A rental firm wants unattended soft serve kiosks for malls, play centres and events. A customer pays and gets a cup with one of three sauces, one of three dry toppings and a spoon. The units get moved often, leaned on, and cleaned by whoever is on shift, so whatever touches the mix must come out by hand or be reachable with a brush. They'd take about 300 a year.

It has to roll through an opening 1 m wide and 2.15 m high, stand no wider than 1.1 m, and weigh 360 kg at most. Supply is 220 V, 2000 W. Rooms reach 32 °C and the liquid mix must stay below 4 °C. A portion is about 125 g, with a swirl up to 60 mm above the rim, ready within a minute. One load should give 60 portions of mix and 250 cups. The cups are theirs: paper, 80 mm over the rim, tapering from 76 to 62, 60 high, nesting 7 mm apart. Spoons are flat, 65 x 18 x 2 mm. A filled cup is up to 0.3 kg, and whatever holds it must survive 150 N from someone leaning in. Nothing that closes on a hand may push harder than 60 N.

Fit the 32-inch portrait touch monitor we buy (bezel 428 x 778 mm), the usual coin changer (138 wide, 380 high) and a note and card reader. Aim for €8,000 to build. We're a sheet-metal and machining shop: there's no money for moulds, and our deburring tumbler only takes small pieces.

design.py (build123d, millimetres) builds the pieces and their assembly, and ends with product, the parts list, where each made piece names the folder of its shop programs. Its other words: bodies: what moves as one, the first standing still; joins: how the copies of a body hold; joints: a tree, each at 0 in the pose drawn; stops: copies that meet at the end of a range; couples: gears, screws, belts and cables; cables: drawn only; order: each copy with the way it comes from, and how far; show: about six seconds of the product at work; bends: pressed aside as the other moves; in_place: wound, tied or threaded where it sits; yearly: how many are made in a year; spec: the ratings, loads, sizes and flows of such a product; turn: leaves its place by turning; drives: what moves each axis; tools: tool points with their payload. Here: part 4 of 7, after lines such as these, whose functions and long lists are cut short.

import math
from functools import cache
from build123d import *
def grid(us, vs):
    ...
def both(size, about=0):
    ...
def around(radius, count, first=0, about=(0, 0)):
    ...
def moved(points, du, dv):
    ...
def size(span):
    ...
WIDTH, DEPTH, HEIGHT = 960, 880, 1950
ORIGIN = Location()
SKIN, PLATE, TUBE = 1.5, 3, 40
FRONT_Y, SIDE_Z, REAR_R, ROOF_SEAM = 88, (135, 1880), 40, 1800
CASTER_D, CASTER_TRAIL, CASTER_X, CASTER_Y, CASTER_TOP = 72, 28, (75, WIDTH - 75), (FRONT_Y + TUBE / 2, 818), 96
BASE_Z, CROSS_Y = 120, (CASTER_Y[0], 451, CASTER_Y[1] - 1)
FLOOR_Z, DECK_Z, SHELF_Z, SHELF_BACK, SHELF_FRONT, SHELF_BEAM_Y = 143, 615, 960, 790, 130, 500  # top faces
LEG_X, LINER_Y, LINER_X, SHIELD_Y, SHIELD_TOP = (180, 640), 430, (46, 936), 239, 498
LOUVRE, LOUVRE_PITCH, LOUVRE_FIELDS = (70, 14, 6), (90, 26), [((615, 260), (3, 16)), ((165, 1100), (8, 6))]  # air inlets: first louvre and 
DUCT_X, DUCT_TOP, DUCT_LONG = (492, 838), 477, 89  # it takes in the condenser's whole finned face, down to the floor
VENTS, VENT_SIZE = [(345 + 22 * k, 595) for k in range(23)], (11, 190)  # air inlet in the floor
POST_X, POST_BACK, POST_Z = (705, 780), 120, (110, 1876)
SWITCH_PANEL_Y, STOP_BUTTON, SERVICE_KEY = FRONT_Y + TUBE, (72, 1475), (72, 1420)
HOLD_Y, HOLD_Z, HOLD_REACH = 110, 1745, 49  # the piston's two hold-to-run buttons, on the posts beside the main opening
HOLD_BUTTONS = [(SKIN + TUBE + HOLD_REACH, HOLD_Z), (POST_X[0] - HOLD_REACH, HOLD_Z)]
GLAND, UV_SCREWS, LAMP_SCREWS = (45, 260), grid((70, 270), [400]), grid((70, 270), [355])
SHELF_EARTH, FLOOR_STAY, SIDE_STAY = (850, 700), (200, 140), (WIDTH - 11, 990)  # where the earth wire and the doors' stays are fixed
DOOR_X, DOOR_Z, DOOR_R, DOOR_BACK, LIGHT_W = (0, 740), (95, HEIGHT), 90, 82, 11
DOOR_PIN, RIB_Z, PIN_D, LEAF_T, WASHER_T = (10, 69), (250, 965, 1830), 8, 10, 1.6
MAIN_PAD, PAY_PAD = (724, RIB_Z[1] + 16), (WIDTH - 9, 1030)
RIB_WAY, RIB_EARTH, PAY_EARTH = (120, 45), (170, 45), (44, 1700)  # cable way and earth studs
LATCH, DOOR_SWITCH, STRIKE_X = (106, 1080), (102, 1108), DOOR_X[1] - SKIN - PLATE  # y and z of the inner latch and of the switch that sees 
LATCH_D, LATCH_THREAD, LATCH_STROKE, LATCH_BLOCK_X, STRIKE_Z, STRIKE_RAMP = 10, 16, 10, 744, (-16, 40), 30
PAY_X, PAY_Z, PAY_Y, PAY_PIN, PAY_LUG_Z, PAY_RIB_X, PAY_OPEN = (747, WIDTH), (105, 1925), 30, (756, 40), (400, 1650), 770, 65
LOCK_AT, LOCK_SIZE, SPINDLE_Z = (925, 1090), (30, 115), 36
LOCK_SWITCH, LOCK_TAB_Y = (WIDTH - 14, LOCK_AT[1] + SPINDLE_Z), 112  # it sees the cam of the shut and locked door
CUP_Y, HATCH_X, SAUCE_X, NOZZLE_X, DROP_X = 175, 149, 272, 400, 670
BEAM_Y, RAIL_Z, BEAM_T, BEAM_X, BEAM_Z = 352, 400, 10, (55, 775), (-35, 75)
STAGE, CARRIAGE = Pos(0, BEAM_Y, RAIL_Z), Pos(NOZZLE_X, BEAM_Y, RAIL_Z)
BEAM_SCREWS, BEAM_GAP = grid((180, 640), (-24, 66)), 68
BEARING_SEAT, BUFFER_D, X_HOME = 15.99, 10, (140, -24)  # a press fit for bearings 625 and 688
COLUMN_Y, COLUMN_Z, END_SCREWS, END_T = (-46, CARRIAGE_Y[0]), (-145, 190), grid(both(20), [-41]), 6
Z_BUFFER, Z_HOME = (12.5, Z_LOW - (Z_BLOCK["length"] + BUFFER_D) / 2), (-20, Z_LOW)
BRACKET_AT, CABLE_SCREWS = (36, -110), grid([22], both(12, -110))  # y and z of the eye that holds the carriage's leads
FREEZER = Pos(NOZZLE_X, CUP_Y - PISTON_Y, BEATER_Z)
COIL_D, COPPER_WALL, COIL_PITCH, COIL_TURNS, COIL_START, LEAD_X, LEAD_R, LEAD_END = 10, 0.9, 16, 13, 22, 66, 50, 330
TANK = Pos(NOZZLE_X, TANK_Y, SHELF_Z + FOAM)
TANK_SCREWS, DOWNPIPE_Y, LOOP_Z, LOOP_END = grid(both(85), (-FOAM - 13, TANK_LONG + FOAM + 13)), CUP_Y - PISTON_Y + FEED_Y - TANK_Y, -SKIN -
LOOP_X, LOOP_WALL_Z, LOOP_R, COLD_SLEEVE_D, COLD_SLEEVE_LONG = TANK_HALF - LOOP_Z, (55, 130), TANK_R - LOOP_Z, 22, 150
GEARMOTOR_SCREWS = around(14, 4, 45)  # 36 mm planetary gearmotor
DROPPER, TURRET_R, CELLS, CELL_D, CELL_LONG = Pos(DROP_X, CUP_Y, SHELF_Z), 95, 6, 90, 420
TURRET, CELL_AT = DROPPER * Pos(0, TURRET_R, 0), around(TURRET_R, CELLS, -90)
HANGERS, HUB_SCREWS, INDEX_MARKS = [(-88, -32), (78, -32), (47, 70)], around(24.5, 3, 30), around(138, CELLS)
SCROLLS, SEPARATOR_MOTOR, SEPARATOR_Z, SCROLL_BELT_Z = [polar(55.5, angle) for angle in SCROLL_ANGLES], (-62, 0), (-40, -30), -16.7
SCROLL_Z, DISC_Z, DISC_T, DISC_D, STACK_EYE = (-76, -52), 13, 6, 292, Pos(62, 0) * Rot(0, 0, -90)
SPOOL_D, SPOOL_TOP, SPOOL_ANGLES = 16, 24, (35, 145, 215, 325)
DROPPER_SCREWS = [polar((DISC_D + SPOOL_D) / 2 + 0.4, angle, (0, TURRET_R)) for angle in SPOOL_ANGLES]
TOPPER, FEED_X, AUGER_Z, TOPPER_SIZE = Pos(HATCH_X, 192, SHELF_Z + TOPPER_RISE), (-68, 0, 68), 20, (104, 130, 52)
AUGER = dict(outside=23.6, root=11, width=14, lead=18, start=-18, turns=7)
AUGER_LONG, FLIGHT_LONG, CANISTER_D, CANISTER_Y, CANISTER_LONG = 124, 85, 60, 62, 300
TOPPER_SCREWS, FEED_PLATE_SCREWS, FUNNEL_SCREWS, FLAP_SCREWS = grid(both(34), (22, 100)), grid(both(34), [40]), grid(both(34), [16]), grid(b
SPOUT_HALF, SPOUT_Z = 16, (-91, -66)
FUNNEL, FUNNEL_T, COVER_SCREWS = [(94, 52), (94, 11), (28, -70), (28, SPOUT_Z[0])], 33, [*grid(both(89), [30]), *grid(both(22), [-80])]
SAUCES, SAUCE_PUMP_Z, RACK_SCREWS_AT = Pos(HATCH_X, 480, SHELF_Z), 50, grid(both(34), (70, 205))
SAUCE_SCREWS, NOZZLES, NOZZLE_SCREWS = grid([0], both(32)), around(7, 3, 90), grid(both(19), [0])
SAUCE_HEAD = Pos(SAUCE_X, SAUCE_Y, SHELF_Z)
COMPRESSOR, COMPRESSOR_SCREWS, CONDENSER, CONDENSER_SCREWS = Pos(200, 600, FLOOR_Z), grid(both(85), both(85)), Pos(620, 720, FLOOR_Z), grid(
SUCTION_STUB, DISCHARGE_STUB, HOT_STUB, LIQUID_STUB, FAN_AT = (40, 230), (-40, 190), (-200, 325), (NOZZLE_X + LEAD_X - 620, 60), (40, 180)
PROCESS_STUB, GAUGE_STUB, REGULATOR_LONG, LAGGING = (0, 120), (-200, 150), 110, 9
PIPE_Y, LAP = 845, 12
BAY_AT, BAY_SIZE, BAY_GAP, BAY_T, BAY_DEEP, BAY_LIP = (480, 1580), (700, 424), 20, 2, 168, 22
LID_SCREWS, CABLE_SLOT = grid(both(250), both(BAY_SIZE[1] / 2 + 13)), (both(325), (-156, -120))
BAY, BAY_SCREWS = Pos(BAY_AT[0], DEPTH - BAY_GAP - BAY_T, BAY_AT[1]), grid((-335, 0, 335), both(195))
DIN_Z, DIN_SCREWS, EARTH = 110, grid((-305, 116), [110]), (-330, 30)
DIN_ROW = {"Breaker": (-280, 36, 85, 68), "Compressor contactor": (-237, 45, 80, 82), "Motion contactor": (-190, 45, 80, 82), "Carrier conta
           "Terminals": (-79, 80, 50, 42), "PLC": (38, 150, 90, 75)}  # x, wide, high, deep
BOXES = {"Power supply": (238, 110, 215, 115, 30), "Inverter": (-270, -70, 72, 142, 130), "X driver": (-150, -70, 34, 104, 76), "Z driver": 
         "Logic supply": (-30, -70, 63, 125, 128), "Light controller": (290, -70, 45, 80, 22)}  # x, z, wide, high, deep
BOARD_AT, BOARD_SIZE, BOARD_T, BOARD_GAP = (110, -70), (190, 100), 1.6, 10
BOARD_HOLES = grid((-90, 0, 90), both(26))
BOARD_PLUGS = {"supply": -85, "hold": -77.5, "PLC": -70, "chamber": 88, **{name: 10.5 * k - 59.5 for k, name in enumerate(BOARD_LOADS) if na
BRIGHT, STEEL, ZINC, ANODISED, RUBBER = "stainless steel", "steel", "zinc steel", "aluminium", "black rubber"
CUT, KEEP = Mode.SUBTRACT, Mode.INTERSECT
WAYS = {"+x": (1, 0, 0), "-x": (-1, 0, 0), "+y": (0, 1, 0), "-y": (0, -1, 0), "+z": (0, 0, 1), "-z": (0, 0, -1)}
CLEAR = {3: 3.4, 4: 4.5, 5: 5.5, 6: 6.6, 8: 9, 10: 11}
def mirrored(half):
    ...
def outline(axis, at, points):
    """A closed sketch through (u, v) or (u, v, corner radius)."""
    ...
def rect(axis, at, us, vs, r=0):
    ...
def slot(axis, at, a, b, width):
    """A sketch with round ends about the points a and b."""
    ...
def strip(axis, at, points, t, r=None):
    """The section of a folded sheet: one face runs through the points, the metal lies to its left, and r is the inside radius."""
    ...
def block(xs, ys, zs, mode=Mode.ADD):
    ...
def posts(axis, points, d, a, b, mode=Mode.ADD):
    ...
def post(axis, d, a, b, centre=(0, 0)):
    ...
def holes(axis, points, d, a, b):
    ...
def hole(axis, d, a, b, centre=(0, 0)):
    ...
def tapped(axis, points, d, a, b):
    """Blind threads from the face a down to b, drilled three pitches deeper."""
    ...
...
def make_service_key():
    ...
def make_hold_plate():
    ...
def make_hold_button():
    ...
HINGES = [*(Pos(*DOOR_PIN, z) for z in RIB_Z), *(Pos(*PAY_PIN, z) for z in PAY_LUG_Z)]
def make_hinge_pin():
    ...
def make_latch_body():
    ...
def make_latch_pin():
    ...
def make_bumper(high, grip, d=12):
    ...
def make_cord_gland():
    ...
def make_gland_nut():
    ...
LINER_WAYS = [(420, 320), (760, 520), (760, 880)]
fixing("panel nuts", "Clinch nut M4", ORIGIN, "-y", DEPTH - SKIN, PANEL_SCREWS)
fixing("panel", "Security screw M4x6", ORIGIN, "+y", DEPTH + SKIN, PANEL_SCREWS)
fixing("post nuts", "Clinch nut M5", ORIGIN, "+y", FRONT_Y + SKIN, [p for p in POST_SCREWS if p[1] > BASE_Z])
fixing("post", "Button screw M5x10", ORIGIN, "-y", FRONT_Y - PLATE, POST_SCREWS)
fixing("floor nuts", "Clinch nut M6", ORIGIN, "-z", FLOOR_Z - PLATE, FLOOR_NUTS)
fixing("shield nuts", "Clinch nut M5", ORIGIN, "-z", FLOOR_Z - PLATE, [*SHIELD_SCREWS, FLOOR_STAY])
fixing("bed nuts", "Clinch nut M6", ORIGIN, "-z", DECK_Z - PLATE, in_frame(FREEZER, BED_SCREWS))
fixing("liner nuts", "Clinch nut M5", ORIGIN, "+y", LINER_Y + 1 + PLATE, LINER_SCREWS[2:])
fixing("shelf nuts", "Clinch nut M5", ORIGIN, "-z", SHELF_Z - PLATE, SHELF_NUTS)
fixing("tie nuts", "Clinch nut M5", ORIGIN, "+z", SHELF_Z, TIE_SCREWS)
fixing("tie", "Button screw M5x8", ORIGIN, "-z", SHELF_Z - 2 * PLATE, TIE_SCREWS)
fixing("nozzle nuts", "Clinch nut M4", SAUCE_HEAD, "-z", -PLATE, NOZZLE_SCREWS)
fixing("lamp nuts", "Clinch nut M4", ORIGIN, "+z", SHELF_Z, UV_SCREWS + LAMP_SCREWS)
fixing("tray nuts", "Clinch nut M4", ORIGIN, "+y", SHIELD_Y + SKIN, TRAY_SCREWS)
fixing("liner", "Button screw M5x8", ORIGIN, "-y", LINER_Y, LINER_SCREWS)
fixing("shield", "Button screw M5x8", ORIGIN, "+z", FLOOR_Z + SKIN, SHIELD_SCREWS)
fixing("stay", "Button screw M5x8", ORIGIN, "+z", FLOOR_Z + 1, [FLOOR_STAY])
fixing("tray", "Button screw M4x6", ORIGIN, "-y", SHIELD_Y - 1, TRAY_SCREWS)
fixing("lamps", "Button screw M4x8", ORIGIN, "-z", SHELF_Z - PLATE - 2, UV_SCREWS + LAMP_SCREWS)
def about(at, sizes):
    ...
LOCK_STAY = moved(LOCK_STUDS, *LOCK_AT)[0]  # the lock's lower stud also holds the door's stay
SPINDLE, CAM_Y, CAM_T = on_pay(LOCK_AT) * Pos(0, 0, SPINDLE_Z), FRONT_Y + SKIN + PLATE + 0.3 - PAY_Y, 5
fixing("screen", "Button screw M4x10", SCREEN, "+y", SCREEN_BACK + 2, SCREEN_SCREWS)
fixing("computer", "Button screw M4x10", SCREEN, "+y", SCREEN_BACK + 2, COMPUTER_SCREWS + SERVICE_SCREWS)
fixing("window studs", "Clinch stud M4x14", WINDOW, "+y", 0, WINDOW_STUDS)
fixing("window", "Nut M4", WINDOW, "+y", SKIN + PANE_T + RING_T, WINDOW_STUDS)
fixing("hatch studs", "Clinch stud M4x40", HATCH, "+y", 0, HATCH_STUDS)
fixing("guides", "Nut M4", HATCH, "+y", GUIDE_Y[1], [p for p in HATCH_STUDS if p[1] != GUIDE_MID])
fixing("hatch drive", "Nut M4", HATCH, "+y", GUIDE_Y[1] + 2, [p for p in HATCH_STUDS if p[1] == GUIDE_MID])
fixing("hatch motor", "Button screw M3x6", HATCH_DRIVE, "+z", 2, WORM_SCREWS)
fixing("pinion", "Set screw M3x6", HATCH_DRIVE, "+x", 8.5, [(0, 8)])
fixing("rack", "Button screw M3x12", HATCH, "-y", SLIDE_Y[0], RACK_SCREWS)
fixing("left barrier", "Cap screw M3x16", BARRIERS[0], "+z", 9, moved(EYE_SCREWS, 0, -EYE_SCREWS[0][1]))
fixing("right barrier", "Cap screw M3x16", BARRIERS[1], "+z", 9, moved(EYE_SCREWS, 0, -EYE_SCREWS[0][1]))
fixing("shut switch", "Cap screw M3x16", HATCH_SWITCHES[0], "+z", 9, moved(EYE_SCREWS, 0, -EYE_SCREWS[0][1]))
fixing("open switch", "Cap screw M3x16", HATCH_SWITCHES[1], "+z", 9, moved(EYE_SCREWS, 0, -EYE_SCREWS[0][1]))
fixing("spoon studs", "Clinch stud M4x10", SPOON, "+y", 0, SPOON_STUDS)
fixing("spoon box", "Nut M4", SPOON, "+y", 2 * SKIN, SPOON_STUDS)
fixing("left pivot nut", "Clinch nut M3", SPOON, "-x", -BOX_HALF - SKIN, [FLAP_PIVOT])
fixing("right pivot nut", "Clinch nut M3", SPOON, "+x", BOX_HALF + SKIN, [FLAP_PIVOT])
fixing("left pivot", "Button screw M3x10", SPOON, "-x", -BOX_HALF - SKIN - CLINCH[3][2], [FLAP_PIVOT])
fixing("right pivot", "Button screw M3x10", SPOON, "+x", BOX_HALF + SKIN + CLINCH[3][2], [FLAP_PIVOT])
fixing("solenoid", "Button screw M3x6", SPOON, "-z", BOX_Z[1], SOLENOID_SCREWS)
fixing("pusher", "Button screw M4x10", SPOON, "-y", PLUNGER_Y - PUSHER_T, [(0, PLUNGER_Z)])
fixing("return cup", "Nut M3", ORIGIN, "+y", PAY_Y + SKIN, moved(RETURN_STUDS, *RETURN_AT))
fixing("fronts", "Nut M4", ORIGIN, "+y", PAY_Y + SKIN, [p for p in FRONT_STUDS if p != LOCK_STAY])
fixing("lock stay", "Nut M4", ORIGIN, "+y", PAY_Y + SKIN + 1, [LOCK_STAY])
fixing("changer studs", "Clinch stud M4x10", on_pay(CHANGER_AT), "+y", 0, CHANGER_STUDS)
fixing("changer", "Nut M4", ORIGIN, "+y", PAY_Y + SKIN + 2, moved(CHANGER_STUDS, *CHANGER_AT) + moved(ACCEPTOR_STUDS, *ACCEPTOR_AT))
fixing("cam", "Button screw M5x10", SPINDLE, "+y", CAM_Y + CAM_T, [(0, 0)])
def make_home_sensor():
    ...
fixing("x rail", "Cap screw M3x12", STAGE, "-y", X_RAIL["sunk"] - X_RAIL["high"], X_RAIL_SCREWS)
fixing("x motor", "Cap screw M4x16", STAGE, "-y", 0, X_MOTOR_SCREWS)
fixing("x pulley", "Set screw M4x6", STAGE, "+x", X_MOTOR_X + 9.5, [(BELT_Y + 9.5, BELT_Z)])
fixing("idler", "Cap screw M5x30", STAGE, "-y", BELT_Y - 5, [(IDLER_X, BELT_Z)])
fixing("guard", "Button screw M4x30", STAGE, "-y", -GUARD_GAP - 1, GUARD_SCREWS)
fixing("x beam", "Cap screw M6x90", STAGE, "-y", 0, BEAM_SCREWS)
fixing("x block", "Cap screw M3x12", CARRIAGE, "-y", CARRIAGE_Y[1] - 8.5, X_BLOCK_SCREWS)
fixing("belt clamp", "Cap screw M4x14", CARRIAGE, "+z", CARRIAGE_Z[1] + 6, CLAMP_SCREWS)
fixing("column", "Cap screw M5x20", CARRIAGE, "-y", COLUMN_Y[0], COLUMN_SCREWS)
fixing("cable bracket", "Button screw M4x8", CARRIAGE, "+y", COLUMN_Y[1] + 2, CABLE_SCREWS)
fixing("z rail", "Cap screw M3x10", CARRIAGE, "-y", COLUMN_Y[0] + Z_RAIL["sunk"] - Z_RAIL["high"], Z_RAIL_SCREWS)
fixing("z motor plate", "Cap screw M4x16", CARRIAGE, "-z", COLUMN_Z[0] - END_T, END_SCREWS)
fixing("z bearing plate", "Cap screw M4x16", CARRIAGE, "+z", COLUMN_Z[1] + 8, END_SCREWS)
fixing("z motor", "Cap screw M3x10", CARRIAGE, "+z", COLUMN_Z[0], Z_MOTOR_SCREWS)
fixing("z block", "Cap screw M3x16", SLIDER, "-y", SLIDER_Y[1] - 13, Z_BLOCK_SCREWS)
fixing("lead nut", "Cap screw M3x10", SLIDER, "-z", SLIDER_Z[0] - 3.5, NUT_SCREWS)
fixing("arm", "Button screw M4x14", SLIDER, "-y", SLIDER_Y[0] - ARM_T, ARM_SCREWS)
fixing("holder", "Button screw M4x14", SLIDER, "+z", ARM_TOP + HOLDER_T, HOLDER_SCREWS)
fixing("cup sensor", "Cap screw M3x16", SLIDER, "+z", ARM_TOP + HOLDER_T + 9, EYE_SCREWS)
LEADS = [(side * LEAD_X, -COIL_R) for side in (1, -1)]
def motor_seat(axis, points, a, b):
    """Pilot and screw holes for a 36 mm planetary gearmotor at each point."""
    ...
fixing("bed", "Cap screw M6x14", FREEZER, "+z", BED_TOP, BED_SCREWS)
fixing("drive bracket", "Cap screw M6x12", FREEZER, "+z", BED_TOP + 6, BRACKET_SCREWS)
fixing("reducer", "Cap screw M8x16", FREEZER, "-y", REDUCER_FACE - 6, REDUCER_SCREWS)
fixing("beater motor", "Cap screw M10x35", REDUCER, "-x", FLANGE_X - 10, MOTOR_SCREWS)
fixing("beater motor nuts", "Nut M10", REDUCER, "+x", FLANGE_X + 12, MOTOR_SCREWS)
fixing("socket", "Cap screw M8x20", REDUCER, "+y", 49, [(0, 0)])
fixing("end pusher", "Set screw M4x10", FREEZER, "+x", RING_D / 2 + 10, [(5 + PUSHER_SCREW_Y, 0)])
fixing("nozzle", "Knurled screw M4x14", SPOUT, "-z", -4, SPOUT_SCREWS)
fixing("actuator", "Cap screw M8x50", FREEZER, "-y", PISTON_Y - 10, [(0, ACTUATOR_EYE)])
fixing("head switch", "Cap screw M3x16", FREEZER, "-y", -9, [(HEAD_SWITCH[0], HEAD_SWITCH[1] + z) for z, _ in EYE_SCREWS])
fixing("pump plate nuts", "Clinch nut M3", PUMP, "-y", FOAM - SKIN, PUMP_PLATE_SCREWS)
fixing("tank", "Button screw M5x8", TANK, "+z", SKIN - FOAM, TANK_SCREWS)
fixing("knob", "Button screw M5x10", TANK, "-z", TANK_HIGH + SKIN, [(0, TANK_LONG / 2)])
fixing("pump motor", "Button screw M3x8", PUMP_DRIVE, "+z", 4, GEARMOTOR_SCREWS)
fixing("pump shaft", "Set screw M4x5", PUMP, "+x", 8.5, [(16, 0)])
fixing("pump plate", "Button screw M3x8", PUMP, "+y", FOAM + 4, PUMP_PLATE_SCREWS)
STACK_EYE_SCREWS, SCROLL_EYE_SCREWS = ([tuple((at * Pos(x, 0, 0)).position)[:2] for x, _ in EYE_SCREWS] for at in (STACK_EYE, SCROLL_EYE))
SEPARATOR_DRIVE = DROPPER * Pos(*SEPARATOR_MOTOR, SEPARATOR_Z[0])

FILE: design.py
def make_turret_spool():
    under, over = DISC_Z - 0.1, DISC_Z + DISC_T + 0.4
    with BuildPart() as spool:  # four of these hold the base disc's rim, and keep tilt and side loads off the motor's shaft
        turned("z", [(CLEAR[5], PLATE), (SPOOL_D + 9, PLATE), (SPOOL_D + 9, under), (SPOOL_D, under), (SPOOL_D, over), (SPOOL_D + 9, over), (SPOOL_D + 9, SPOOL_TOP), (CLEAR[5], SPOOL_TOP)])
    return spool.part


def make_turret_base_disc():
    with BuildPart() as plate:
        post("z", DISC_D, 0, DISC_T)
        holes("z", CELL_AT, CELL_D - 4, 0, DISC_T)
        hole("z", 24.3, 0, DISC_T)
        holes("z", HUB_SCREWS, CLEAR[4], 0, DISC_T)
        holes("z", INDEX_MARKS, 5, 0, DISC_T)  # a steel screw for each cell, which the index sensor sees
    return plate.part


def make_turret_top_disc():
    with BuildPart() as plate:
        post("z", DISC_D, 0, DISC_T)
        holes("z", CELL_AT, CELL_D - 4, 0, DISC_T)
        hole("z", 70, 0, DISC_T)
    return plate.part


def make_cup_tube():
    with BuildPart() as tube:
        turned("z", [(CELL_D - 4, 0), (CELL_D, 0), (CELL_D, CELL_LONG), (CELL_D - 4, CELL_LONG)])
    return tube.part


# ======================================================================================================================
# Toppings: three augers in one block push past silicone flaps into a funnel over the hatch
# ======================================================================================================================
def make_topping_block():
    half, long, high = TOPPER_SIZE
    with BuildPart() as body:
        extrude(rect("z", 0, both(half), (0, long), 4), high)
        holes("y", grid(FEED_X, [AUGER_Z]), 24, 0, long)
        holes("y", grid(FEED_X, [AUGER_Z]), 35, long - 3, long)
        holes("z", grid(FEED_X, [CANISTER_Y]), CANISTER_D + 0.3, high - 12, high)
        extrude([rect("z", AUGER_Z + 6, both(14, x), both(24, CANISTER_Y), 10) for x in FEED_X], high, mode=CUT)
        holes("z", TOPPER_SCREWS, CLEAR[5], 0, high)
        tapped("y", FEED_PLATE_SCREWS, 4, long, long - 10)
        tapped("y", FUNNEL_SCREWS, 4, 0, 10)
    return body.part


FEED_DRIVES = [TOPPER * aim("-y", TOPPER_SIZE[1] + PLATE, x, AUGER_Z) for x in FEED_X]


def make_auger(groove=True):
    d, neck = AUGER["outside"], AUGER["root"] - 0.2
    cone = (d - neck) / 2
    with BuildPart() as auger:  # both ends of the flight are chamfered to below its root, so that no thin edge breaks off into the toppings
        turned("z", [(0, 0), (neck, 0), (d, cone), (d, FLIGHT_LONG - cone), (neck, FLIGHT_LONG), (neck, 100), (0, 100)])
        if groove:
            helical_groove(**AUGER)
        turned("z", [(0, 100), (d, 100), (d, AUGER_LONG), (9, AUGER_LONG), (8.05, AUGER_LONG - 0.5), (8.05, AUGER_LONG - 15), (0, AUGER_LONG - 15)])
        hole("x", 4, 0, d / 2, (0, AUGER_LONG - 7))
    return auger.part


def make_feed_motor_plate():
    half, y, high = TOPPER_SIZE
    with BuildPart() as plate:
        extrude(rect("y", y, both(half - 6), (1, high), 3), PLATE)
        motor_seat("y", grid(FEED_X, [AUGER_Z]), y, y + PLATE)
        holes("y", FEED_PLATE_SCREWS, CLEAR[4], y, y + PLATE)
    return plate.part


CANISTERS = [TOPPER * Pos(x, CANISTER_Y, TOPPER_SIZE[2] - 12) for x in FEED_X]


def make_canister():
    with BuildPart() as canister:
        turned("z", [(CANISTER_D - 6, 0), (CANISTER_D, 0), (CANISTER_D, CANISTER_LONG), (CANISTER_D - 6, CANISTER_LONG)])
    return canister.part


def make_canister_lid():
    with BuildPart() as lid:
        turned("z", [(0, -6), (CANISTER_D - 9, -6), (CANISTER_D - 7, -5), (CANISTER_D - 7, 0), (CANISTER_D + 3, 0), (CANISTER_D + 3, 4), (CANISTER_D + 1, 5), (0, 5)])
    return lid.part


FUNNEL_OUTLINE = mirrored([(*p, 3) for p in FUNNEL])


def make_funnel():
    with BuildPart() as funnel:
        extrude(outline("y", -FUNNEL_T, FUNNEL_OUTLINE), FUNNEL_T)
        extrude(outline("y", -FUNNEL_T, mirrored([(84, 46, 7), (84, 15, 7), (SPOUT_HALF, SPOUT_Z[1], 7), (SPOUT_HALF, SPOUT_Z[0] - 5)])), FUNNEL_T - 6, mode=CUT)
        extrude(outline("y", -FUNNEL_T, mirrored([(2, SPOUT_Z[0]), (2, SPOUT_Z[1] + 20, 1.9)])), FUNNEL_T - 6)  # the baffle stops what comes from the sides, and it drops straight
        holes("y", grid(FEED_X, [AUGER_Z]), 24, -6, 0)
        holes("y", FUNNEL_SCREWS, CLEAR[4], -6, 0)
        holes("y", FLAP_SCREWS, 3, -6, 0)
        tapped("y", COVER_SCREWS, 3, -FUNNEL_T, 8 - FUNNEL_T)
    return funnel.part


def make_funnel_cover():
    with BuildPart() as cover:
        extrude(outline("y", -FUNNEL_T - PLATE, FUNNEL_OUTLINE), PLATE)
        holes("y", COVER_SCREWS, CLEAR[3], -FUNNEL_T - PLATE, -FUNNEL_T)
    return cover.part


def make_topping_flaps():
    with BuildPart() as flaps:
        extrude(rect("y", -7, both(80), (33, 44), 2), 1)
        extrude([outline("y", -7, moved(mirrored([(14, 38), (14, AUGER_Z - 14, 13.9)]), x, 0)) for x in FEED_X], 1)
        holes("y", FLAP_SCREWS, CLEAR[3], -7, -6)
    return flaps.part


def make_flap_bar():
    with BuildPart() as bar:
        extrude(rect("y", -7 - SKIN, both(80), (34, 44), 2), SKIN)
        holes("y", FLAP_SCREWS, CLEAR[3], -7 - SKIN, -7)
    return bar.part


# ======================================================================================================================
# Sauces: three bottles, three peristaltic pumps, three nozzles
# ======================================================================================================================
SAUCE_DRIVES = [SAUCES * aim("-y", 0, x, SAUCE_PUMP_Z) for x in FEED_X]
SAUCE_PUMP_SCREWS = [q for x in FEED_X for q in moved(SAUCE_SCREWS, x, SAUCE_PUMP_Z)]


def make_sauce_rack():
    with BuildPart() as rack:
        extrude(strip("x", -TOPPER_SIZE[0], [(0, 95), (0, 0), (222, 0), (222, 40)], 2), 2 * TOPPER_SIZE[0])
        holes("y", grid(FEED_X, [SAUCE_PUMP_Z]), 30, 0, 2)
        holes("y", SAUCE_PUMP_SCREWS, CLINCH[4][0], 0, 2)
        holes("z", RACK_SCREWS_AT, CLEAR[5], 0, 2)
    return rack.part


def make_sauce_pump():
    with BuildPart() as pump:
        extrude(slot("z", 0, *SAUCE_SCREWS, 12), 3)
        post("z", 50, 0, 24)
        post("z", 29, -58, 0)
        posts("y", grid(both(15), [14]), 6, 15, 34)
        hole("z", 40, 5.9, 21.1)
        hole("z", 5.06, -20, 6)
        holes("z", SAUCE_SCREWS, CLEAR[4], 0, 3)
    return pump.part


def make_sauce_rotor():
    with BuildPart() as rotor:
        post("z", 5, -19, 21)
        post("z", 30, 6, 9)
        posts("z", around(12, 3), 12, 9, 20)
    return rotor.part


def make_sauce_bottle():
    with BuildPart() as bottle:
        extrude(rect("z", 0, both(32), both(56), 10), 200)
        fillet(bottle.faces().sort_by(Axis.Z)[-1].edges(), 8)
        post("z", 42, 200, 220)
        post("z", 6, 220, 234)
        extrude(rect("z", 1, both(31), both(55), 9), 190, mode=CUT)
        hole("z", 4, 190, 234)
    return bottle.part


def make_nozzle_plate():
    with BuildPart() as plate:
        extrude(rect("z", 0, both(25), both(16), 5), 2)
        holes("z", NOZZLES, 6.2, 0, 2)
        holes("z", NOZZLE_SCREWS, CLEAR[4], 0, 2)
    return plate.part


def make_sauce_nozzle():
    with BuildPart() as nozzle:
        turned("z", [(4, 0), (6, 0), (6, 100), (4, 100)])
    return nozzle.part


fixing("dropper", "Cap screw M5x30", DROPPER, "+z", SPOOL_TOP, DROPPER_SCREWS)
fixing("index marks", "Set screw M5x6", TURRET, "+z", DISC_Z + DISC_T, INDEX_MARKS)
fixing("hanger tops", "Button screw M5x10", DROPPER, "+z", PLATE, HANGERS)
fixing("hanger feet", "Cap screw M5x20", DROPPER, "-z", SEPARATOR_Z[0], HANGERS)
fixing("separator motor", "Button screw M3x14", SEPARATOR_DRIVE, "+z", size(SEPARATOR_Z), GEARMOTOR_SCREWS)
fixing("turret motor", "Button screw M3x8", TURRET, "+z", PLATE, GEARMOTOR_SCREWS)

fixing("separator pulley", "Set screw M4x6", DROPPER, "+x", SEPARATOR_MOTOR[0] + 9.5, [(SEPARATOR_MOTOR[1], SCROLL_BELT_Z - 9.5)])
fixing("stack sensor", "Cap screw M3x16", DROPPER, "-z", SEPARATOR_Z[0] - 9, STACK_EYE_SCREWS + SCROLL_EYE_SCREWS)
fixing("turret hub", "Set screw M4x8", TURRET, "+x", 11.5, [(0, 16)])
fixing("turret disc", "Button screw M4x14", TURRET, "+z", DISC_Z + DISC_T, HUB_SCREWS)
fixing("topping block", "Cap screw M5x100", TOPPER, "+z", TOPPER_SIZE[2], TOPPER_SCREWS)
fixing("feed motors", "Button screw M3x8", TOPPER, "-y", TOPPER_SIZE[1], [q for x in FEED_X for q in moved(GEARMOTOR_SCREWS, x, AUGER_Z)])
for k, at in enumerate(FEED_DRIVES):
    fixing(f"auger {k + 1}", "Set screw M4x8", at, "+x", 11.5, [(0, 13)])
fixing("feed plate", "Button screw M4x12", TOPPER, "+y", TOPPER_SIZE[1] + PLATE, FEED_PLATE_SCREWS)
fixing("funnel", "Button screw M4x14", TOPPER, "-y", -6, FUNNEL_SCREWS)
fixing("flaps", "Button screw M3x8", TOPPER, "-y", -7 - SKIN, FLAP_SCREWS)
fixing("funnel cover", "Button screw M3x10", TOPPER, "-y", -FUNNEL_T - PLATE, COVER_SCREWS)
fixing("sauce rack", "Button screw M5x8", SAUCES, "+z", 2, RACK_SCREWS_AT)
fixing("sauce pump nuts", "Clinch nut M4", SAUCES, "+y", 2, SAUCE_PUMP_SCREWS)
fixing("sauce pumps", "Button screw M4x8", SAUCES, "-y", -3, SAUCE_PUMP_SCREWS)
fixing("nozzle plate", "Button screw M4x8", SAUCE_HEAD, "+z", 2, NOZZLE_SCREWS)

# ======================================================================================================================
# Refrigeration, R404A: compressor, condenser and receiver drier, then a solenoid and an expansion valve each for cylinder and tank
# ======================================================================================================================
def socket_stub(at, d, a, b):
    post("y", d + 2, a, b, at)
    hole("y", d + 0.2, b - LAP, b, at)
    hole("y", d - 2, a, b, at)


def make_compressor():
    with BuildPart() as compressor:
        turned("z", [(0, 22), (184, 22, 45), (184, 150), (190, 150), (190, 162), (184, 162), (184, 300, 60), (0, 300)])
        extrude(rect("z", 16, both(100), both(100), 15), 6)
        posts("z", COMPRESSOR_SCREWS, 28, 0, 16)
        holes("z", COMPRESSOR_SCREWS, CLEAR[6], 0, 22)
        extrude(rect("x", -135, both(40), (100, 190), 6), 50)  # starting gear
        socket_stub(SUCTION_STUB, 12, 60, 110)
        socket_stub(DISCHARGE_STUB, 8, 60, 110)
        socket_stub(PROCESS_STUB, 8, 60, 110)
    return compressor.part


def make_condenser():
    with BuildPart() as condenser:
        block(both(220), (0, 70), (0, 350))
        block(both(242), (0, 70), (0, 2))
        extrude([rect("y", 66, both(2.5, x), (20, 330)) for x in range(FAN_AT[0] - 160, FAN_AT[0] + 161, 10)], 4, mode=CUT)  # fins; the casing round them and over the headers is shut
        post("y", 306, -55, 0, FAN_AT)
        hole("y", 300, -55, 0, FAN_AT)
        for sizes in ((302, 12), (12, 302)):
            extrude(rect("y", -55, *about(FAN_AT, sizes)), 4)
        for d in range(106, 300, 18):  # wire guard
            add(Pos(FAN_AT[0], -53, FAN_AT[1]) * Rot(90, 0, 0) * make_ring(d - 2, d + 2, 2))
        post("y", 90, -100, -45, FAN_AT)
        hole("y", 10.06, -90, -45, FAN_AT)
        hole("y", 40.6, -80.1, -59.9, FAN_AT)
        holes("z", CONDENSER_SCREWS, CLEAR[6], 0, 2)
        for stub in (HOT_STUB, LIQUID_STUB, GAUGE_STUB):
            socket_stub(stub, 8, 60, 90)
    return condenser.part


def make_fan():
    with BuildPart() as fan:
        turned("z", [(0, -88), (10, -88), (10, -80), (40, -80), (40, -60), (10, -60), (10, -40), (70, -40), (70, -8), (0, -8)])
        with PolarLocations(0, 5):
            add(Pos(0, 0, -24) * Rot(18, 0, 0) * Solid.extrude(outline("z", -1, [(25, -14), (138, -45, 20), (138, 45, 20), (25, 14)]), (0, 0, 2)))
    return fan.part


def at_port(frame, y, port):
    return tuple((frame * Pos(port[0], y, port[1])).position)


LIQUID_X, BRANCH_X, SUCTION_Y, DRIER_Z, TEE_Z, TEE_PORT, VALVE_LONG, EXPANSION_LONG = NOZZLE_X + LEAD_X, 390, PIPE_Y - 25, 270, 390, 32, 90, 80
VALVES = [(LIQUID_X, PIPE_Y, 450), (BRANCH_X, PIPE_Y, 700)]  # for the cylinder and for the tank
VALVE_OUTS = [(x, y, z + VALVE_LONG + EXPANSION_LONG - LAP) for x, y, z in VALVES]
SUCTION_IN, DISCHARGE_OUT = at_port(COMPRESSOR, 110 - LAP, SUCTION_STUB), at_port(COMPRESSOR, 110 - LAP, DISCHARGE_STUB)
HOT_IN, LIQUID_OUT = at_port(CONDENSER, 90 - LAP, HOT_STUB), at_port(CONDENSER, 90 - LAP, LIQUID_STUB)
COIL_IN, COIL_OUT = (at_port(FREEZER, LEAD_END - LAP, lead) for lead in LEADS)
LOOP_OUT, LOOP_IN = (at_port(TANK, LOOP_END - LAP, (x, LOOP_WALL_Z[1])) for x in both(LOOP_X))


def behind(port, y=PIPE_Y, z=None):
    return (port[0], y, z or port[2])


SUCTION_TEE = behind(COIL_OUT, SUCTION_Y)
DISCHARGE_LINE = [DISCHARGE_OUT, behind(DISCHARGE_OUT, PIPE_Y + 23), behind(HOT_IN, PIPE_Y + 23), HOT_IN]
LIQUID_LINE = [LIQUID_OUT, behind(LIQUID_OUT), behind(LIQUID_OUT, z=DRIER_Z + LAP)]
INLET_LINE = [VALVE_OUTS[0], behind(COIL_IN), COIL_IN]
BRANCH_LINE = [(LIQUID_X - 10, PIPE_Y, TEE_Z + TEE_PORT), (BRANCH_X, PIPE_Y, TEE_Z + TEE_PORT), behind(VALVES[1], z=VALVES[1][2] + LAP)]
TANK_LINE = [VALVE_OUTS[1], behind(VALVES[1], z=LOOP_IN[2]), behind(LOOP_IN), LOOP_IN]
REGULATOR = Pos(*SUCTION_TEE) * Pos(0, 0, 8)
LINK_LINE = [LOOP_OUT, behind(LOOP_OUT, SUCTION_Y), behind(LOOP_OUT, SUCTION_Y, 1000), behind(COIL_OUT, SUCTION_Y, 900), behind(COIL_OUT, SUCTION_Y, REGULATOR.position.Z + REGULATOR_LONG - LAP)]
SUCTION_LINE = [behind(COIL_OUT, SUCTION_Y, COIL_OUT[2] - 8), behind(COIL_OUT, SUCTION_Y, 540), behind(SUCTION_IN, SUCTION_Y, 540), behind(SUCTION_IN, SUCTION_Y), SUCTION_IN]


def make_discharge_line():
    with BuildPart() as line:
        pipe(DISCHARGE_LINE, 8, COPPER_WALL, 20)
    return line.part


def make_liquid_line():
    with BuildPart() as line:
        pipe(LIQUID_LINE, 8, COPPER_WALL, 20)
    return line.part


def make_inlet_line():
    with BuildPart() as line:
        pipe(INLET_LINE, 8, COPPER_WALL, 20)
    return line.part


def make_branch_line():
    with BuildPart() as line:
        pipe(BRANCH_LINE, 8, COPPER_WALL, 20)
    return line.part


def make_tank_line():
    with BuildPart() as line:
        pipe(TANK_LINE, 8, COPPER_WALL, 20)
    return line.part


def make_outlet_line():
    long = SUCTION_Y - 8 - COIL_OUT[1]
    with BuildPart() as line:
        turned("y", [(12 - 2 * COPPER_WALL, 0), (12, 0), (12, long), (12 - 2 * COPPER_WALL, long)])
    return line.part


def make_suction_tee():
    with BuildPart() as tee:
        post("z", 14, -8 - LAP, 8 + LAP)
        post("y", 13.9, -8 - LAP, 0)
        hole("z", 10.2, -8, 8)
        hole("y", 10, -8, 0)
        for axis, side in (("z", 1), ("z", -1), ("y", -1)):
            hole(axis, 12.2, side * 8, side * (8 + LAP))
        post("x", 10, -10 - LAP, -5.5)  # for the low-pressure switch
        hole("x", 8.2, -10 - LAP, -10)
        hole("x", 5, -10, 0)
    return tee.part


def make_link_line():
    with BuildPart() as line:
        pipe(LINK_LINE, 12, COPPER_WALL, 30)
    return line.part


def make_suction_line():
    with BuildPart() as line:
        pipe(SUCTION_LINE, 12, COPPER_WALL, 30)
    return line.part


def make_lagging(line, start, end):
    """Closed-cell insulation on a suction line; it stops this far short of the line's ends, whose joints are taped."""
    a, b, c, d = (Vector(line[k]) for k in (0, 1, -2, -1))
    with BuildPart() as sleeve:
        pipe([a + (b - a).normalized() * start, *line[1:-1], d + (c - d).normalized() * end], 12 + 2 * LAGGING, LAGGING - 0.1, 30)
    return sleeve.part


def make_pressure_regulator():
    with BuildPart() as valve:  # keeps the tank's loop at -4 C, however low the cylinder boils
        turned("z", [(10, 0), (12, 0), (12, 24), (30, 32), (30, REGULATOR_LONG - 32), (14, REGULATOR_LONG - 24), (14, REGULATOR_LONG), (12.2, REGULATOR_LONG), (12.2, REGULATOR_LONG - LAP), (10, REGULATOR_LONG - LAP)])
        post("x", 24, -50, -8, (0, REGULATOR_LONG / 2))  # spring and setting screw
    return valve.part


def make_service_valve():
    with BuildPart() as valve:  # 1/4 SAE flare under its cap, to evacuate and charge
        turned("z", [(5, 0), (8, 0), (8, 50), (0, 50), (0, 40), (5, 40)])
        extrude(hexagon("z", 50, 11), 8)
        post("z", 14, 58, 70)
    return valve.part


def inline(long, body, male=True):
    """A fitting along z with a solder socket below, and a tail or another socket above."""
    top = [(8, long - 8), (8, long + LAP), (6, long + LAP)] if male else [(10, long - 8), (10, long), (8.2, long), (8.2, long - LAP), (6, long - LAP)]
    turned("z", [(8.2, 0), (10, 0), (10, 20), (body, 28), (body, long - 24), *top, (6, LAP), (8.2, LAP)])


def make_filter_drier():
    with BuildPart() as drier:
        inline(TEE_Z - DRIER_Z, 48)
    return drier.part


def make_liquid_tee():
    with BuildPart() as tee:
        inline(VALVES[0][2] - TEE_Z, 16)
        for axis in "xy":
            post(axis, 10, -10 - LAP, -3.5, (0, TEE_PORT))
            hole(axis, 8.2, -10 - LAP, -10, (0, TEE_PORT))
            hole(axis, 5, -10, 0, (0, TEE_PORT))
    return tee.part


def make_pressure_switch():
    with BuildPart() as switch:
        turned("z", [(0, 0), (8, 0), (8, 18), (20, 20), (20, 40), (0, 40)])
    return switch.part


def make_solenoid_valve():
    with BuildPart() as valve:
        inline(VALVE_LONG, 24)
        post("x", 14, 8, 22, (0, 46))
        extrude(rect("x", 22, both(17), both(17, 46), 5), 40)
    return valve.part


def make_expansion_valve():
    with BuildPart() as valve:  # its bulb and capillary are left out
        inline(EXPANSION_LONG, 22, False)
        post("x", 16, 8, 30, (0, 42))
        post("x", 44, 30, 40, (0, 42))
    return valve.part


# ======================================================================================================================
# Electrical box, high and dry on the back wall
# ======================================================================================================================
def ears(name):
    x, z, _, high, _ = BOXES[name]
    return grid([x], both(high / 2 + 6, z))


BOX_SCREWS = [p for name in BOXES for p in ears(name)]


def make_electrical_plate():
    x, z, lip = BAY_SIZE[0] / 2, BAY_SIZE[1] / 2, BAY_T - BAY_DEEP
    with BuildPart() as plate:  # back, floor and roof of the electrical box
        extrude(strip("x", -x, [(lip, -z - BAY_LIP), (lip, -z), (BAY_T, -z), (BAY_T, z), (lip, z), (lip, z + BAY_LIP)], BAY_T), 2 * x)
        extrude(rect("z", -z, *CABLE_SLOT, 6), BAY_T, mode=CUT)
        holes("y", LID_SCREWS, CLINCH[4][0], -BAY_DEEP, lip)
        holes("y", BAY_SCREWS, CLEAR[5], 0, BAY_T)
        holes("y", DIN_SCREWS + BOX_SCREWS, CLINCH[4][0], 0, BAY_T)
        hole("y", 5, 0, BAY_T, EARTH)
        holes("y", moved(BOARD_HOLES, *BOARD_AT), 4.2, 0, BAY_T)
    return plate.part


def make_electrical_cover():
    x, z, front, back = BAY_SIZE[0] / 2 + 2.5, BAY_SIZE[1] / 2 + BAY_LIP, -BAY_DEEP - 1, BAY_GAP
    with BuildPart() as cover:  # comes off only with a tool; its screws earth it to the plate
        extrude(strip("z", -z, [(-x, back), (-x, front), (x, front), (x, back)], 1), 2 * z)
        holes("y", LID_SCREWS, CLEAR[4], front, -BAY_DEEP)
        extrude([slot("x", -x, (-130, at), (-30, at), 4) for k in range(8) for at in both(190 - 10 * k)], 2 * x, mode=CUT)  # vents, away from the tank
    return cover.part


def make_cable_entry():
    def frame(z, grow):
        return rect("z", z, *((a - grow, b + grow) for a, b in CABLE_SLOT), 6 + grow)

    with BuildPart() as entry:  # its bristles are left out
        extrude(frame(-3, 3), 3)
        extrude(frame(0, 0), BAY_T)
        extrude(frame(BAY_T, 0.7), 2)
        extrude(frame(-3, -3), BAY_T + 5, mode=CUT)
    return entry.part


EARTH_STUDS = [(BAY * aim("-y", BAY_T, *EARTH), BAY_T), (aim("-z", RIB_Z[2] + PLATE, *RIB_EARTH), PLATE), (aim("+x", PAY_RIB_X, *PAY_EARTH), SKIN),
               (aim("+z", SHELF_Z - PLATE, *SHELF_EARTH), PLATE)]  # each with its sheet: plate, main door, payment door, cabinet
EARTH_LUGS, LUG_END = [at * Pos(0, 0, sheet + 0.6) for at, sheet in EARTH_STUDS], (18, 0, 3)


def make_lug():
    with BuildPart() as lug:
        post("z", 10, 0, 1)
        block((0, LUG_END[0] - 2), both(2), (0, 1))
        post("x", 5.5, 9, LUG_END[0], LUG_END[1:])
        hole("z", 5.3, 0, 1)
    return lug.part


# A wire stay comes taut just before each door meets its hinge leaves, and takes a hand's push off them.
STAY_STUDS = [(aim("-z", RIB_Z[0] + PLATE, *RIB_EARTH) * Rot(0, 0, 180), PLATE), (aim("-y", FRONT_Y + SKIN, *SIDE_STAY) * Rot(0, 0, -90), SKIN)]
STAY_EYES = [aim("+z", FLOOR_Z, *FLOOR_STAY) * Rot(0, 0, 180), *(at * Pos(0, 0, sheet) for at, sheet in STAY_STUDS), aim("+y", PAY_Y + SKIN, *LOCK_STAY) * Rot(0, 0, 90)]


def make_din_rail():
    half = [(-7.5, 17.5), (-7.5, 12.5), (-1, 12.5)], [(0, 13.5), (-6.5, 13.5), (-6.5, 17.5)]
    section = [*half[0], *((y, -z) for y, z in half[0][::-1]), *((y, -z) for y, z in half[1][::-1]), *half[1]]
    with BuildPart() as rail:
        extrude(outline("x", DIN_SCREWS[0][0] - 10, moved(section, 0, DIN_Z)), 440)
        holes("y", DIN_SCREWS, CLEAR[4], -1, 0)
    return rail.part


def on_rail(name):
    return BAY * Pos(DIN_ROW[name][0], -7.5, DIN_Z)


def make_din_module(name):
    _, wide, high, deep = DIN_ROW[name]
    with BuildPart() as module:
        block(both(wide / 2), (-deep * 0.65, 4), both(high / 2))
        block(both(wide / 2), (-deep, 0), both(high / 4))
        block(both(wide / 2), (0, 4), both(17.5), CUT)
        count = int(wide // 12)
        holes("y", grid([(k - (count - 1) / 2) * 12 for k in range(count)], both(high * 0.38)), 5, -deep * 0.65, 4 - deep * 0.65)  # terminal screws
    return module.part


def make_box(name):
    x, z, wide, high, deep = BOXES[name]
    with BuildPart() as box:
        extrude(rect("y", -deep, *about((x, z), (wide, high)), 2), deep)
        block(both(10, x), (-2, 0), both(high / 2 + 12, z))
        extrude([rect("y", -deep, both(wide * 0.35, x), both(1.2, z + high * 0.4 - 6 * k)) for k in range(5)], 2, mode=CUT)  # vents
        block(both(wide * 0.35, x), (-deep - 8, -deep), (z - high / 2, z - high / 2 + 14))  # plug-in terminals
        holes("y", ears(name), CLEAR[4], -2, 0)
    return box.part


BOARD = BAY * aim("-y", BAY_T - BOARD_GAP, *BOARD_AT)


def make_driver_board():
    with BuildPart() as board:
        extrude(rect("z", 0, *about((0, 0), BOARD_SIZE), 2), BOARD_T)
        holes("z", BOARD_HOLES, 3.2, 0, BOARD_T)
    return board.part


fixing("compressor", "Cap screw M6x30", COMPRESSOR, "+z", 22, COMPRESSOR_SCREWS)
fixing("condenser", "Cap screw M6x10", CONDENSER, "+z", 2, CONDENSER_SCREWS)
fixing("electrical plate", "Button screw M5x10", BAY, "-y", 0, BAY_SCREWS)
fixing("plate nuts", "Clinch nut M4", BAY, "+y", BAY_T, DIN_SCREWS + BOX_SCREWS)
fixing("cover nuts", "Clinch nut M4", BAY, "+y", BAY_T - BAY_DEEP, LID_SCREWS)
fixing("electrical cover", "Button screw M4x6", BAY, "-y", -BAY_DEEP - 1, LID_SCREWS)
fixing("din rail", "Button screw M4x6", BAY, "-y", -1, DIN_SCREWS)
fixing("boxes", "Button screw M4x6", BAY, "-y", -2, BOX_SCREWS)
fixing("board", "Button screw M3x6", BOARD, "+z", BOARD_T, BOARD_HOLES)


# ======================================================================================================================
# Assembly
# ======================================================================================================================
def made(folder, material, finish, **more):
    return {"folder": folder, "material": material, "finish": finish, **more}


def bought(name, finish=None, grams=None, **more):
    return {"bought": name, **({"finish": finish} if finish else {}), **({"grams": grams} if grams else {}), **more}


def one(name):
    return name if name[0] == "@" or name.rpartition("-")[2].isdigit() else name + "-1"


def joined(kind, base, *others):
    return [[one(base), one(other), kind] for other in others]


def paired(kind, piece, other, count):
    return [[a, b, kind] for a, b in zip(copies(piece, count), copies(other, count))]


def point(frame, *place):
    return tuple((frame * Pos(*place)).position)


def joint(name, kind, on, at, way, span=None, **more):
    return {"name": name, "type": kind, "on": on, "moves": more.pop("moves", name), "at": at, "axis": WAYS[way], **({"range": span} if span else {}), **more}


def stop(name, at, *between):
    return {"joint": name, "at": at, "between": [one(b) for b in between]}


def couple(follows, driver, *between, **more):
    return {"follows": follows, "drive": driver, "between": [one(b) for b in between], **more}


def drive(name, case, output, rated, peak, speed, **more):
    return {"joint": name, "by": [one(case), one(output)], "rated": rated, "peak": peak, "speed": speed, **more}


def first(*names):
    return {"put": [one(n) for n in names]}


def put(way, *names, travel=60, **more):
    return {**first(*names), "from": WAYS[way], "travel": travel, **more}


def bring(names, *moves):
    """A step whose way out is several straight moves, each a way and a length."""
    return {**first(*names), "path": [[length * v for v in WAYS[way]] for way, length in moves]}


def drive_in(*sets):
    """One step for each set of fasteners, along their axis."""
    steps = []
    for name in sets:
        part, spots = FIXINGS[name]
        steps.append({"put": fixed(name), "from": [round(v, 4) for v in spots[0].z_axis.direction], "travel": int(part.partition("x")[2] or 10) + 5})
    return steps


def group(name, *steps):
    return {"group": name, "steps": [s for step in steps for s in (step if isinstance(step, list) else [step])]}


def earthing(k):
    """The steps that put washer, lug and nut on an earth stud."""
    way = [round(v) for v in EARTH_LUGS[k - 1].z_axis.direction]
    return [{**first(f"Earth {name}-{k}"), "from": way, "travel": 20} for name in ("washer", "lug", "nut")]


def cable(d, start, *legs, body="frame", finish=RUBBER):
    """A lead of straight runs and bends. A leg reaches its point along the named axes in turn; a body's name fixes what follows to that body."""
    corners = [(body, Vector(start))]
    for leg in legs:
        if isinstance(leg, str):
            body = leg
            continue
        for axis in leg[0]:
            k, here = "xyz".index(axis), list(corners[-1][1])
            if abs(here[k] - leg[1][k]) > 0.01:
                corners.append((body, Vector(*here[:k], leg[1][k], *here[k + 1:])))
    runs = [b[1] - a[1] for a, b in zip(corners, corners[1:])]
    through = [(*corners[0], runs[0])]
    for (held, corner), before, after in zip(corners[1:], runs, runs[1:]):
        r = min(4 * d, before.length * 0.45, after.length * 0.45)
        through += [(held, corner - before.normalized() * r, before), (held, corner + after.normalized() * r, after)]
    through.append((*corners[-1], runs[-1]))
    return {"d": d, "finish": finish, "through": [[held, [round(v, 1) for v in at], [round(v) for v in way.normalized()]] for held, at, way in through]}


# Leads gather at the front of the electrical box, leave through its floor, spread along the loom under it and drop behind the shelf
TRUNK_Y, DUCT_Z, LOOM_Y, LOOM_Z, UNDER_Z, GAP_Y = 712, 1606, 660, 1320, 1262, 802


def plug(name, along=0):
    """Where a lead leaves a unit of the electrical plate, downward."""
    if name in DIN_ROW:
        x, _, high, deep = DIN_ROW[name]
        return point(BAY, x + along, -30, DIN_Z - high / 2)
    if name in BOXES:
        x, z, _, high, deep = BOXES[name]
        return point(BAY, x + along, -deep - 4, z - high / 2)
    return point(BOARD, BOARD_PLUGS[along], 6 - BOARD_SIZE[1] / 2, BOARD_T + 3)


def level(name, start):
    """The height at which a unit's leads turn forward."""
    return DUCT_Z if name in DIN_ROW else start[2] - 45


def lead(d, name, along, x, *legs, **more):
    """A lead from a unit out of the box to the loom, along the loom to x, and on."""
    start = plug(name, along)
    forward = [("zy", (0, TRUNK_Y, level(name, start)))] if start[1] > TRUNK_Y + 20 else []
    return cable(d, start, *forward, ("zyx", (x, LOOM_Y, LOOM_Z)), *legs, **more)


def jumper(d, name, along, other, there=0):
    start, end = plug(name, along), plug(other, there)
    if name in DIN_ROW and other in DIN_ROW:
        return cable(d, start, ("zx", (end[0], 0, DUCT_Z)), ("z", end))
    return cable(d, start, ("zyx", (end[0], TRUNK_Y - 14, level(name, start))), ("zy", (0, end[1], level(other, end))), ("z", end))


def below(z, y):
    """Down behind the shelf to the height z, and forward to y."""
    return ("zy", (0, GAP_Y, UNDER_Z)), ("zy", (0, y, z))


def to_chamber(way, y=380):
    """Through one of the liner's grommets."""
    x, z = LINER_WAYS[way]
    return *below(z, 540), ("xy", (x, y, z))


# Each door and the carriage are reached by a slack loop.
TO_DOOR = (("zy", (0, 170, 1700)), ("z", (0, 0, 1560)), "main door", ("yz", (0, 100, 1700)), ("yx", (135, 60, 0)))
TO_HATCH = (*TO_DOOR, ("zyx", (*RIB_WAY, 1060)), ("zx", (262, 0, 935)))
TO_PAYMENT = (("zy", (0, 170, 1740)), ("z", (0, 0, 1600)), "payment door", ("yz", (0, 100, 1740)), ("y", (0, 62, 0)))
X_LOOP = (("zyx", (NOZZLE_X + 190, BEAM_Y + BRACKET_AT[0], 165)), "carriage", ("zxy", (NOZZLE_X - 20, 345, RAIL_Z + BRACKET_AT[1])))
TO_CARRIAGE = (*to_chamber(0, 405), *X_LOOP)
EARTH_WIRE = "#9ac21c plastic"
SENSOR_NUTS = [STAGE * aim("+y", BEAM_T, *X_HOME), CARRIAGE * aim("+y", COLUMN_Y[1], *Z_HOME), aim("+x", POST_X[0] + PLATE, *DOOR_SWITCH), aim("+y", LOCK_TAB_Y + PLATE, *LOCK_SWITCH),
               TURRET * aim("-z", 0, *INDEX_MARKS[0])]

if __name__ == "__main__":
    assembly = Compound(children=[
        *[Pos(x, 0, BASE_Z) * make_base_rail() for x in CASTER_X],  # Base rail
        Pos(0, CROSS_Y[0], BASE_Z) * make_base_front(),  # Base front-1
        *[Pos(0, y, BASE_Z) * make_base_cross_tube() for y in CROSS_Y[1:]],  # Base cross tube
        *[Pos(*p, CASTER_TOP) * make_caster_boss() for p in grid(CASTER_X, CASTER_Y)],  # Caster boss
        *[at * make_caster() for at in CASTERS],  # Caster
        *[at * aim(way, y, *AXLE) * make_caster_wheel() for at in CASTERS for way, y in (("+y", 9), ("-y", -9))],  # Caster wheel
        ORIGIN * make_floor(),  # Floor-1
        ORIGIN * make_left_side(),  # Left side-1
        ORIGIN * make_right_side(),  # Right side-1
        ORIGIN * make_roof(),  # Roof-1
        ORIGIN * make_back(),  # Back-1
        REAR_PANEL * make_louvre_panel(),  # Louvre panel-1
        REAR_PANEL * make_insect_screen(*LOUVRE_FIELDS[0]),  # Lower insect screen-1
        REAR_PANEL * make_insect_screen(*LOUVRE_FIELDS[1]),  # Upper insect screen-1
        Pos(0, DEPTH - DUCT_LONG, 0) * make_air_duct(),  # Air duct-1

        *[Pos(x, 0, 0) * make_duct_cheek() for x in (DUCT_X[0], DUCT_X[1] - SKIN)],  # Duct cheek
        Pos(*VENTS[len(VENTS) // 2], FLOOR_Z - PLATE) * make_air_filter(),  # Air filter-1
        Pos(SKIN + TUBE / 2, FRONT_Y + TUBE / 2, 0) * make_hinge_post(),  # Hinge post-1
        *[Pos(x, LINER_Y + 1 + TUBE / 2, 0) * make_deck_leg() for x in LEG_X],  # Deck leg
        *[aim("+y", LINER_Y + 1, x, RAIL_Z + z) * make_ring(6, *RIVET_NUT[6]) for x, z in BEAM_SCREWS],  # Rivet nut M6
        *[at * make_ring(5, *RIVET_NUT[5]) for at in SMALL_RIVET_NUTS],  # Rivet nut M5
        ORIGIN * make_deck(),  # Deck-1
        ORIGIN * make_shelf(),  # Shelf-1
        Pos(0, SHELF_BEAM_Y, SHELF_Z - PLATE - TUBE / 2) * make_shelf_beam(),  # Shelf beam-1
        *[Pos(*DOOR_PIN, z - WASHER_T - LEAF_T) * make_main_hinge_leaf() for z in RIB_Z],  # Main hinge leaf
        ORIGIN * make_door_post(),  # Door post-1
        *[Pos(*PAY_PIN, z - WASHER_T - LEAF_T) * make_payment_hinge_leaf() for z in PAY_LUG_Z],  # Payment hinge leaf
        Pos(PAY_PIN[0], FRONT_Y - PLATE, PAY_LUG_Z[1] + PLATE + 2) * make_lift_stop(),  # Lift stop-1
        Pos(WIDTH - 20, FRONT_Y + SKIN, LOCK_AT[1] + SPINDLE_Z) * Rot(-90, 0, 0) * make_lock_keeper(),  # Lock keeper-1
        *[at * make_hinge_pin() for at in HINGES],  # Hinge pin
        *[at * Pos(0, 0, -WASHER_T) * make_ring(8.4, 16, WASHER_T) for at in HINGES],  # Hinge washer
        Pos(0, LOCK_TAB_Y, 0) * make_lock_switch_tab(),  # Lock switch tab-1
        aim("-y", PAY_Y + CAM_Y + CAM_T + 1.5, *LOCK_SWITCH) * make_home_sensor(),  # Lock switch-1
        Pos(0, SWITCH_PANEL_Y, 0) * make_switch_panel(),  # Switch panel-1
        aim("-y", SWITCH_PANEL_Y, *STOP_BUTTON) * make_stop_button(),  # Stop button-1
        aim("-y", SWITCH_PANEL_Y, *SERVICE_KEY) * make_service_key(),  # Service key-1
        *[Pos(x, HOLD_Y, HOLD_Z) * Rot(0, turn, 0) * make_hold_plate() for x, turn in ((SKIN + TUBE, 0), (POST_X[0], 180))],  # Hold plate
        *[aim("-y", HOLD_Y, *p) * make_hold_button() for p in HOLD_BUTTONS],  # Hold button
        *[aim("+y", y + PLATE, *p) * make_ring(22, 29, 6) for y, p in [(SWITCH_PANEL_Y, STOP_BUTTON), (SWITCH_PANEL_Y, SERVICE_KEY), *((HOLD_Y, q) for q in HOLD_BUTTONS)]],  # Switch nut
        ORIGIN * make_main_door_gasket(),  # Main door gasket-1
        ORIGIN * make_payment_door_gasket(),  # Payment door gasket-1
        Pos(0, 0, SHELF_Z - 2 * PLATE) * make_post_tie(),  # Post tie-1
        Pos(LATCH_BLOCK_X, 0, 0) * make_latch_block(),  # Latch block-1
        aim("+x", POST_X[1], *LATCH) * make_latch_body(),  # Latch body-1
        aim("+x", POST_X[1], *LATCH) * make_latch_pin(),  # Latch pin-1
        aim("-y", FRONT_Y - PLATE, *MAIN_PAD) * make_bumper(FRONT_Y - PLATE - DOOR_BACK, PLATE),  # Main door pad-1
        aim("-y", FRONT_Y, *PAY_PAD) * make_bumper(FRONT_Y - DOOR_BACK, SKIN, 18),  # Payment door pad-1
        aim("+x", STRIKE_X - 1.5, *DOOR_SWITCH) * make_home_sensor(),  # Door switch-1
        aim("+y", DEPTH, *GLAND) * make_cord_gland(),  # Cord gland-1
        aim("-y", DEPTH - SKIN, *GLAND) * make_gland_nut(),  # Gland nut-1
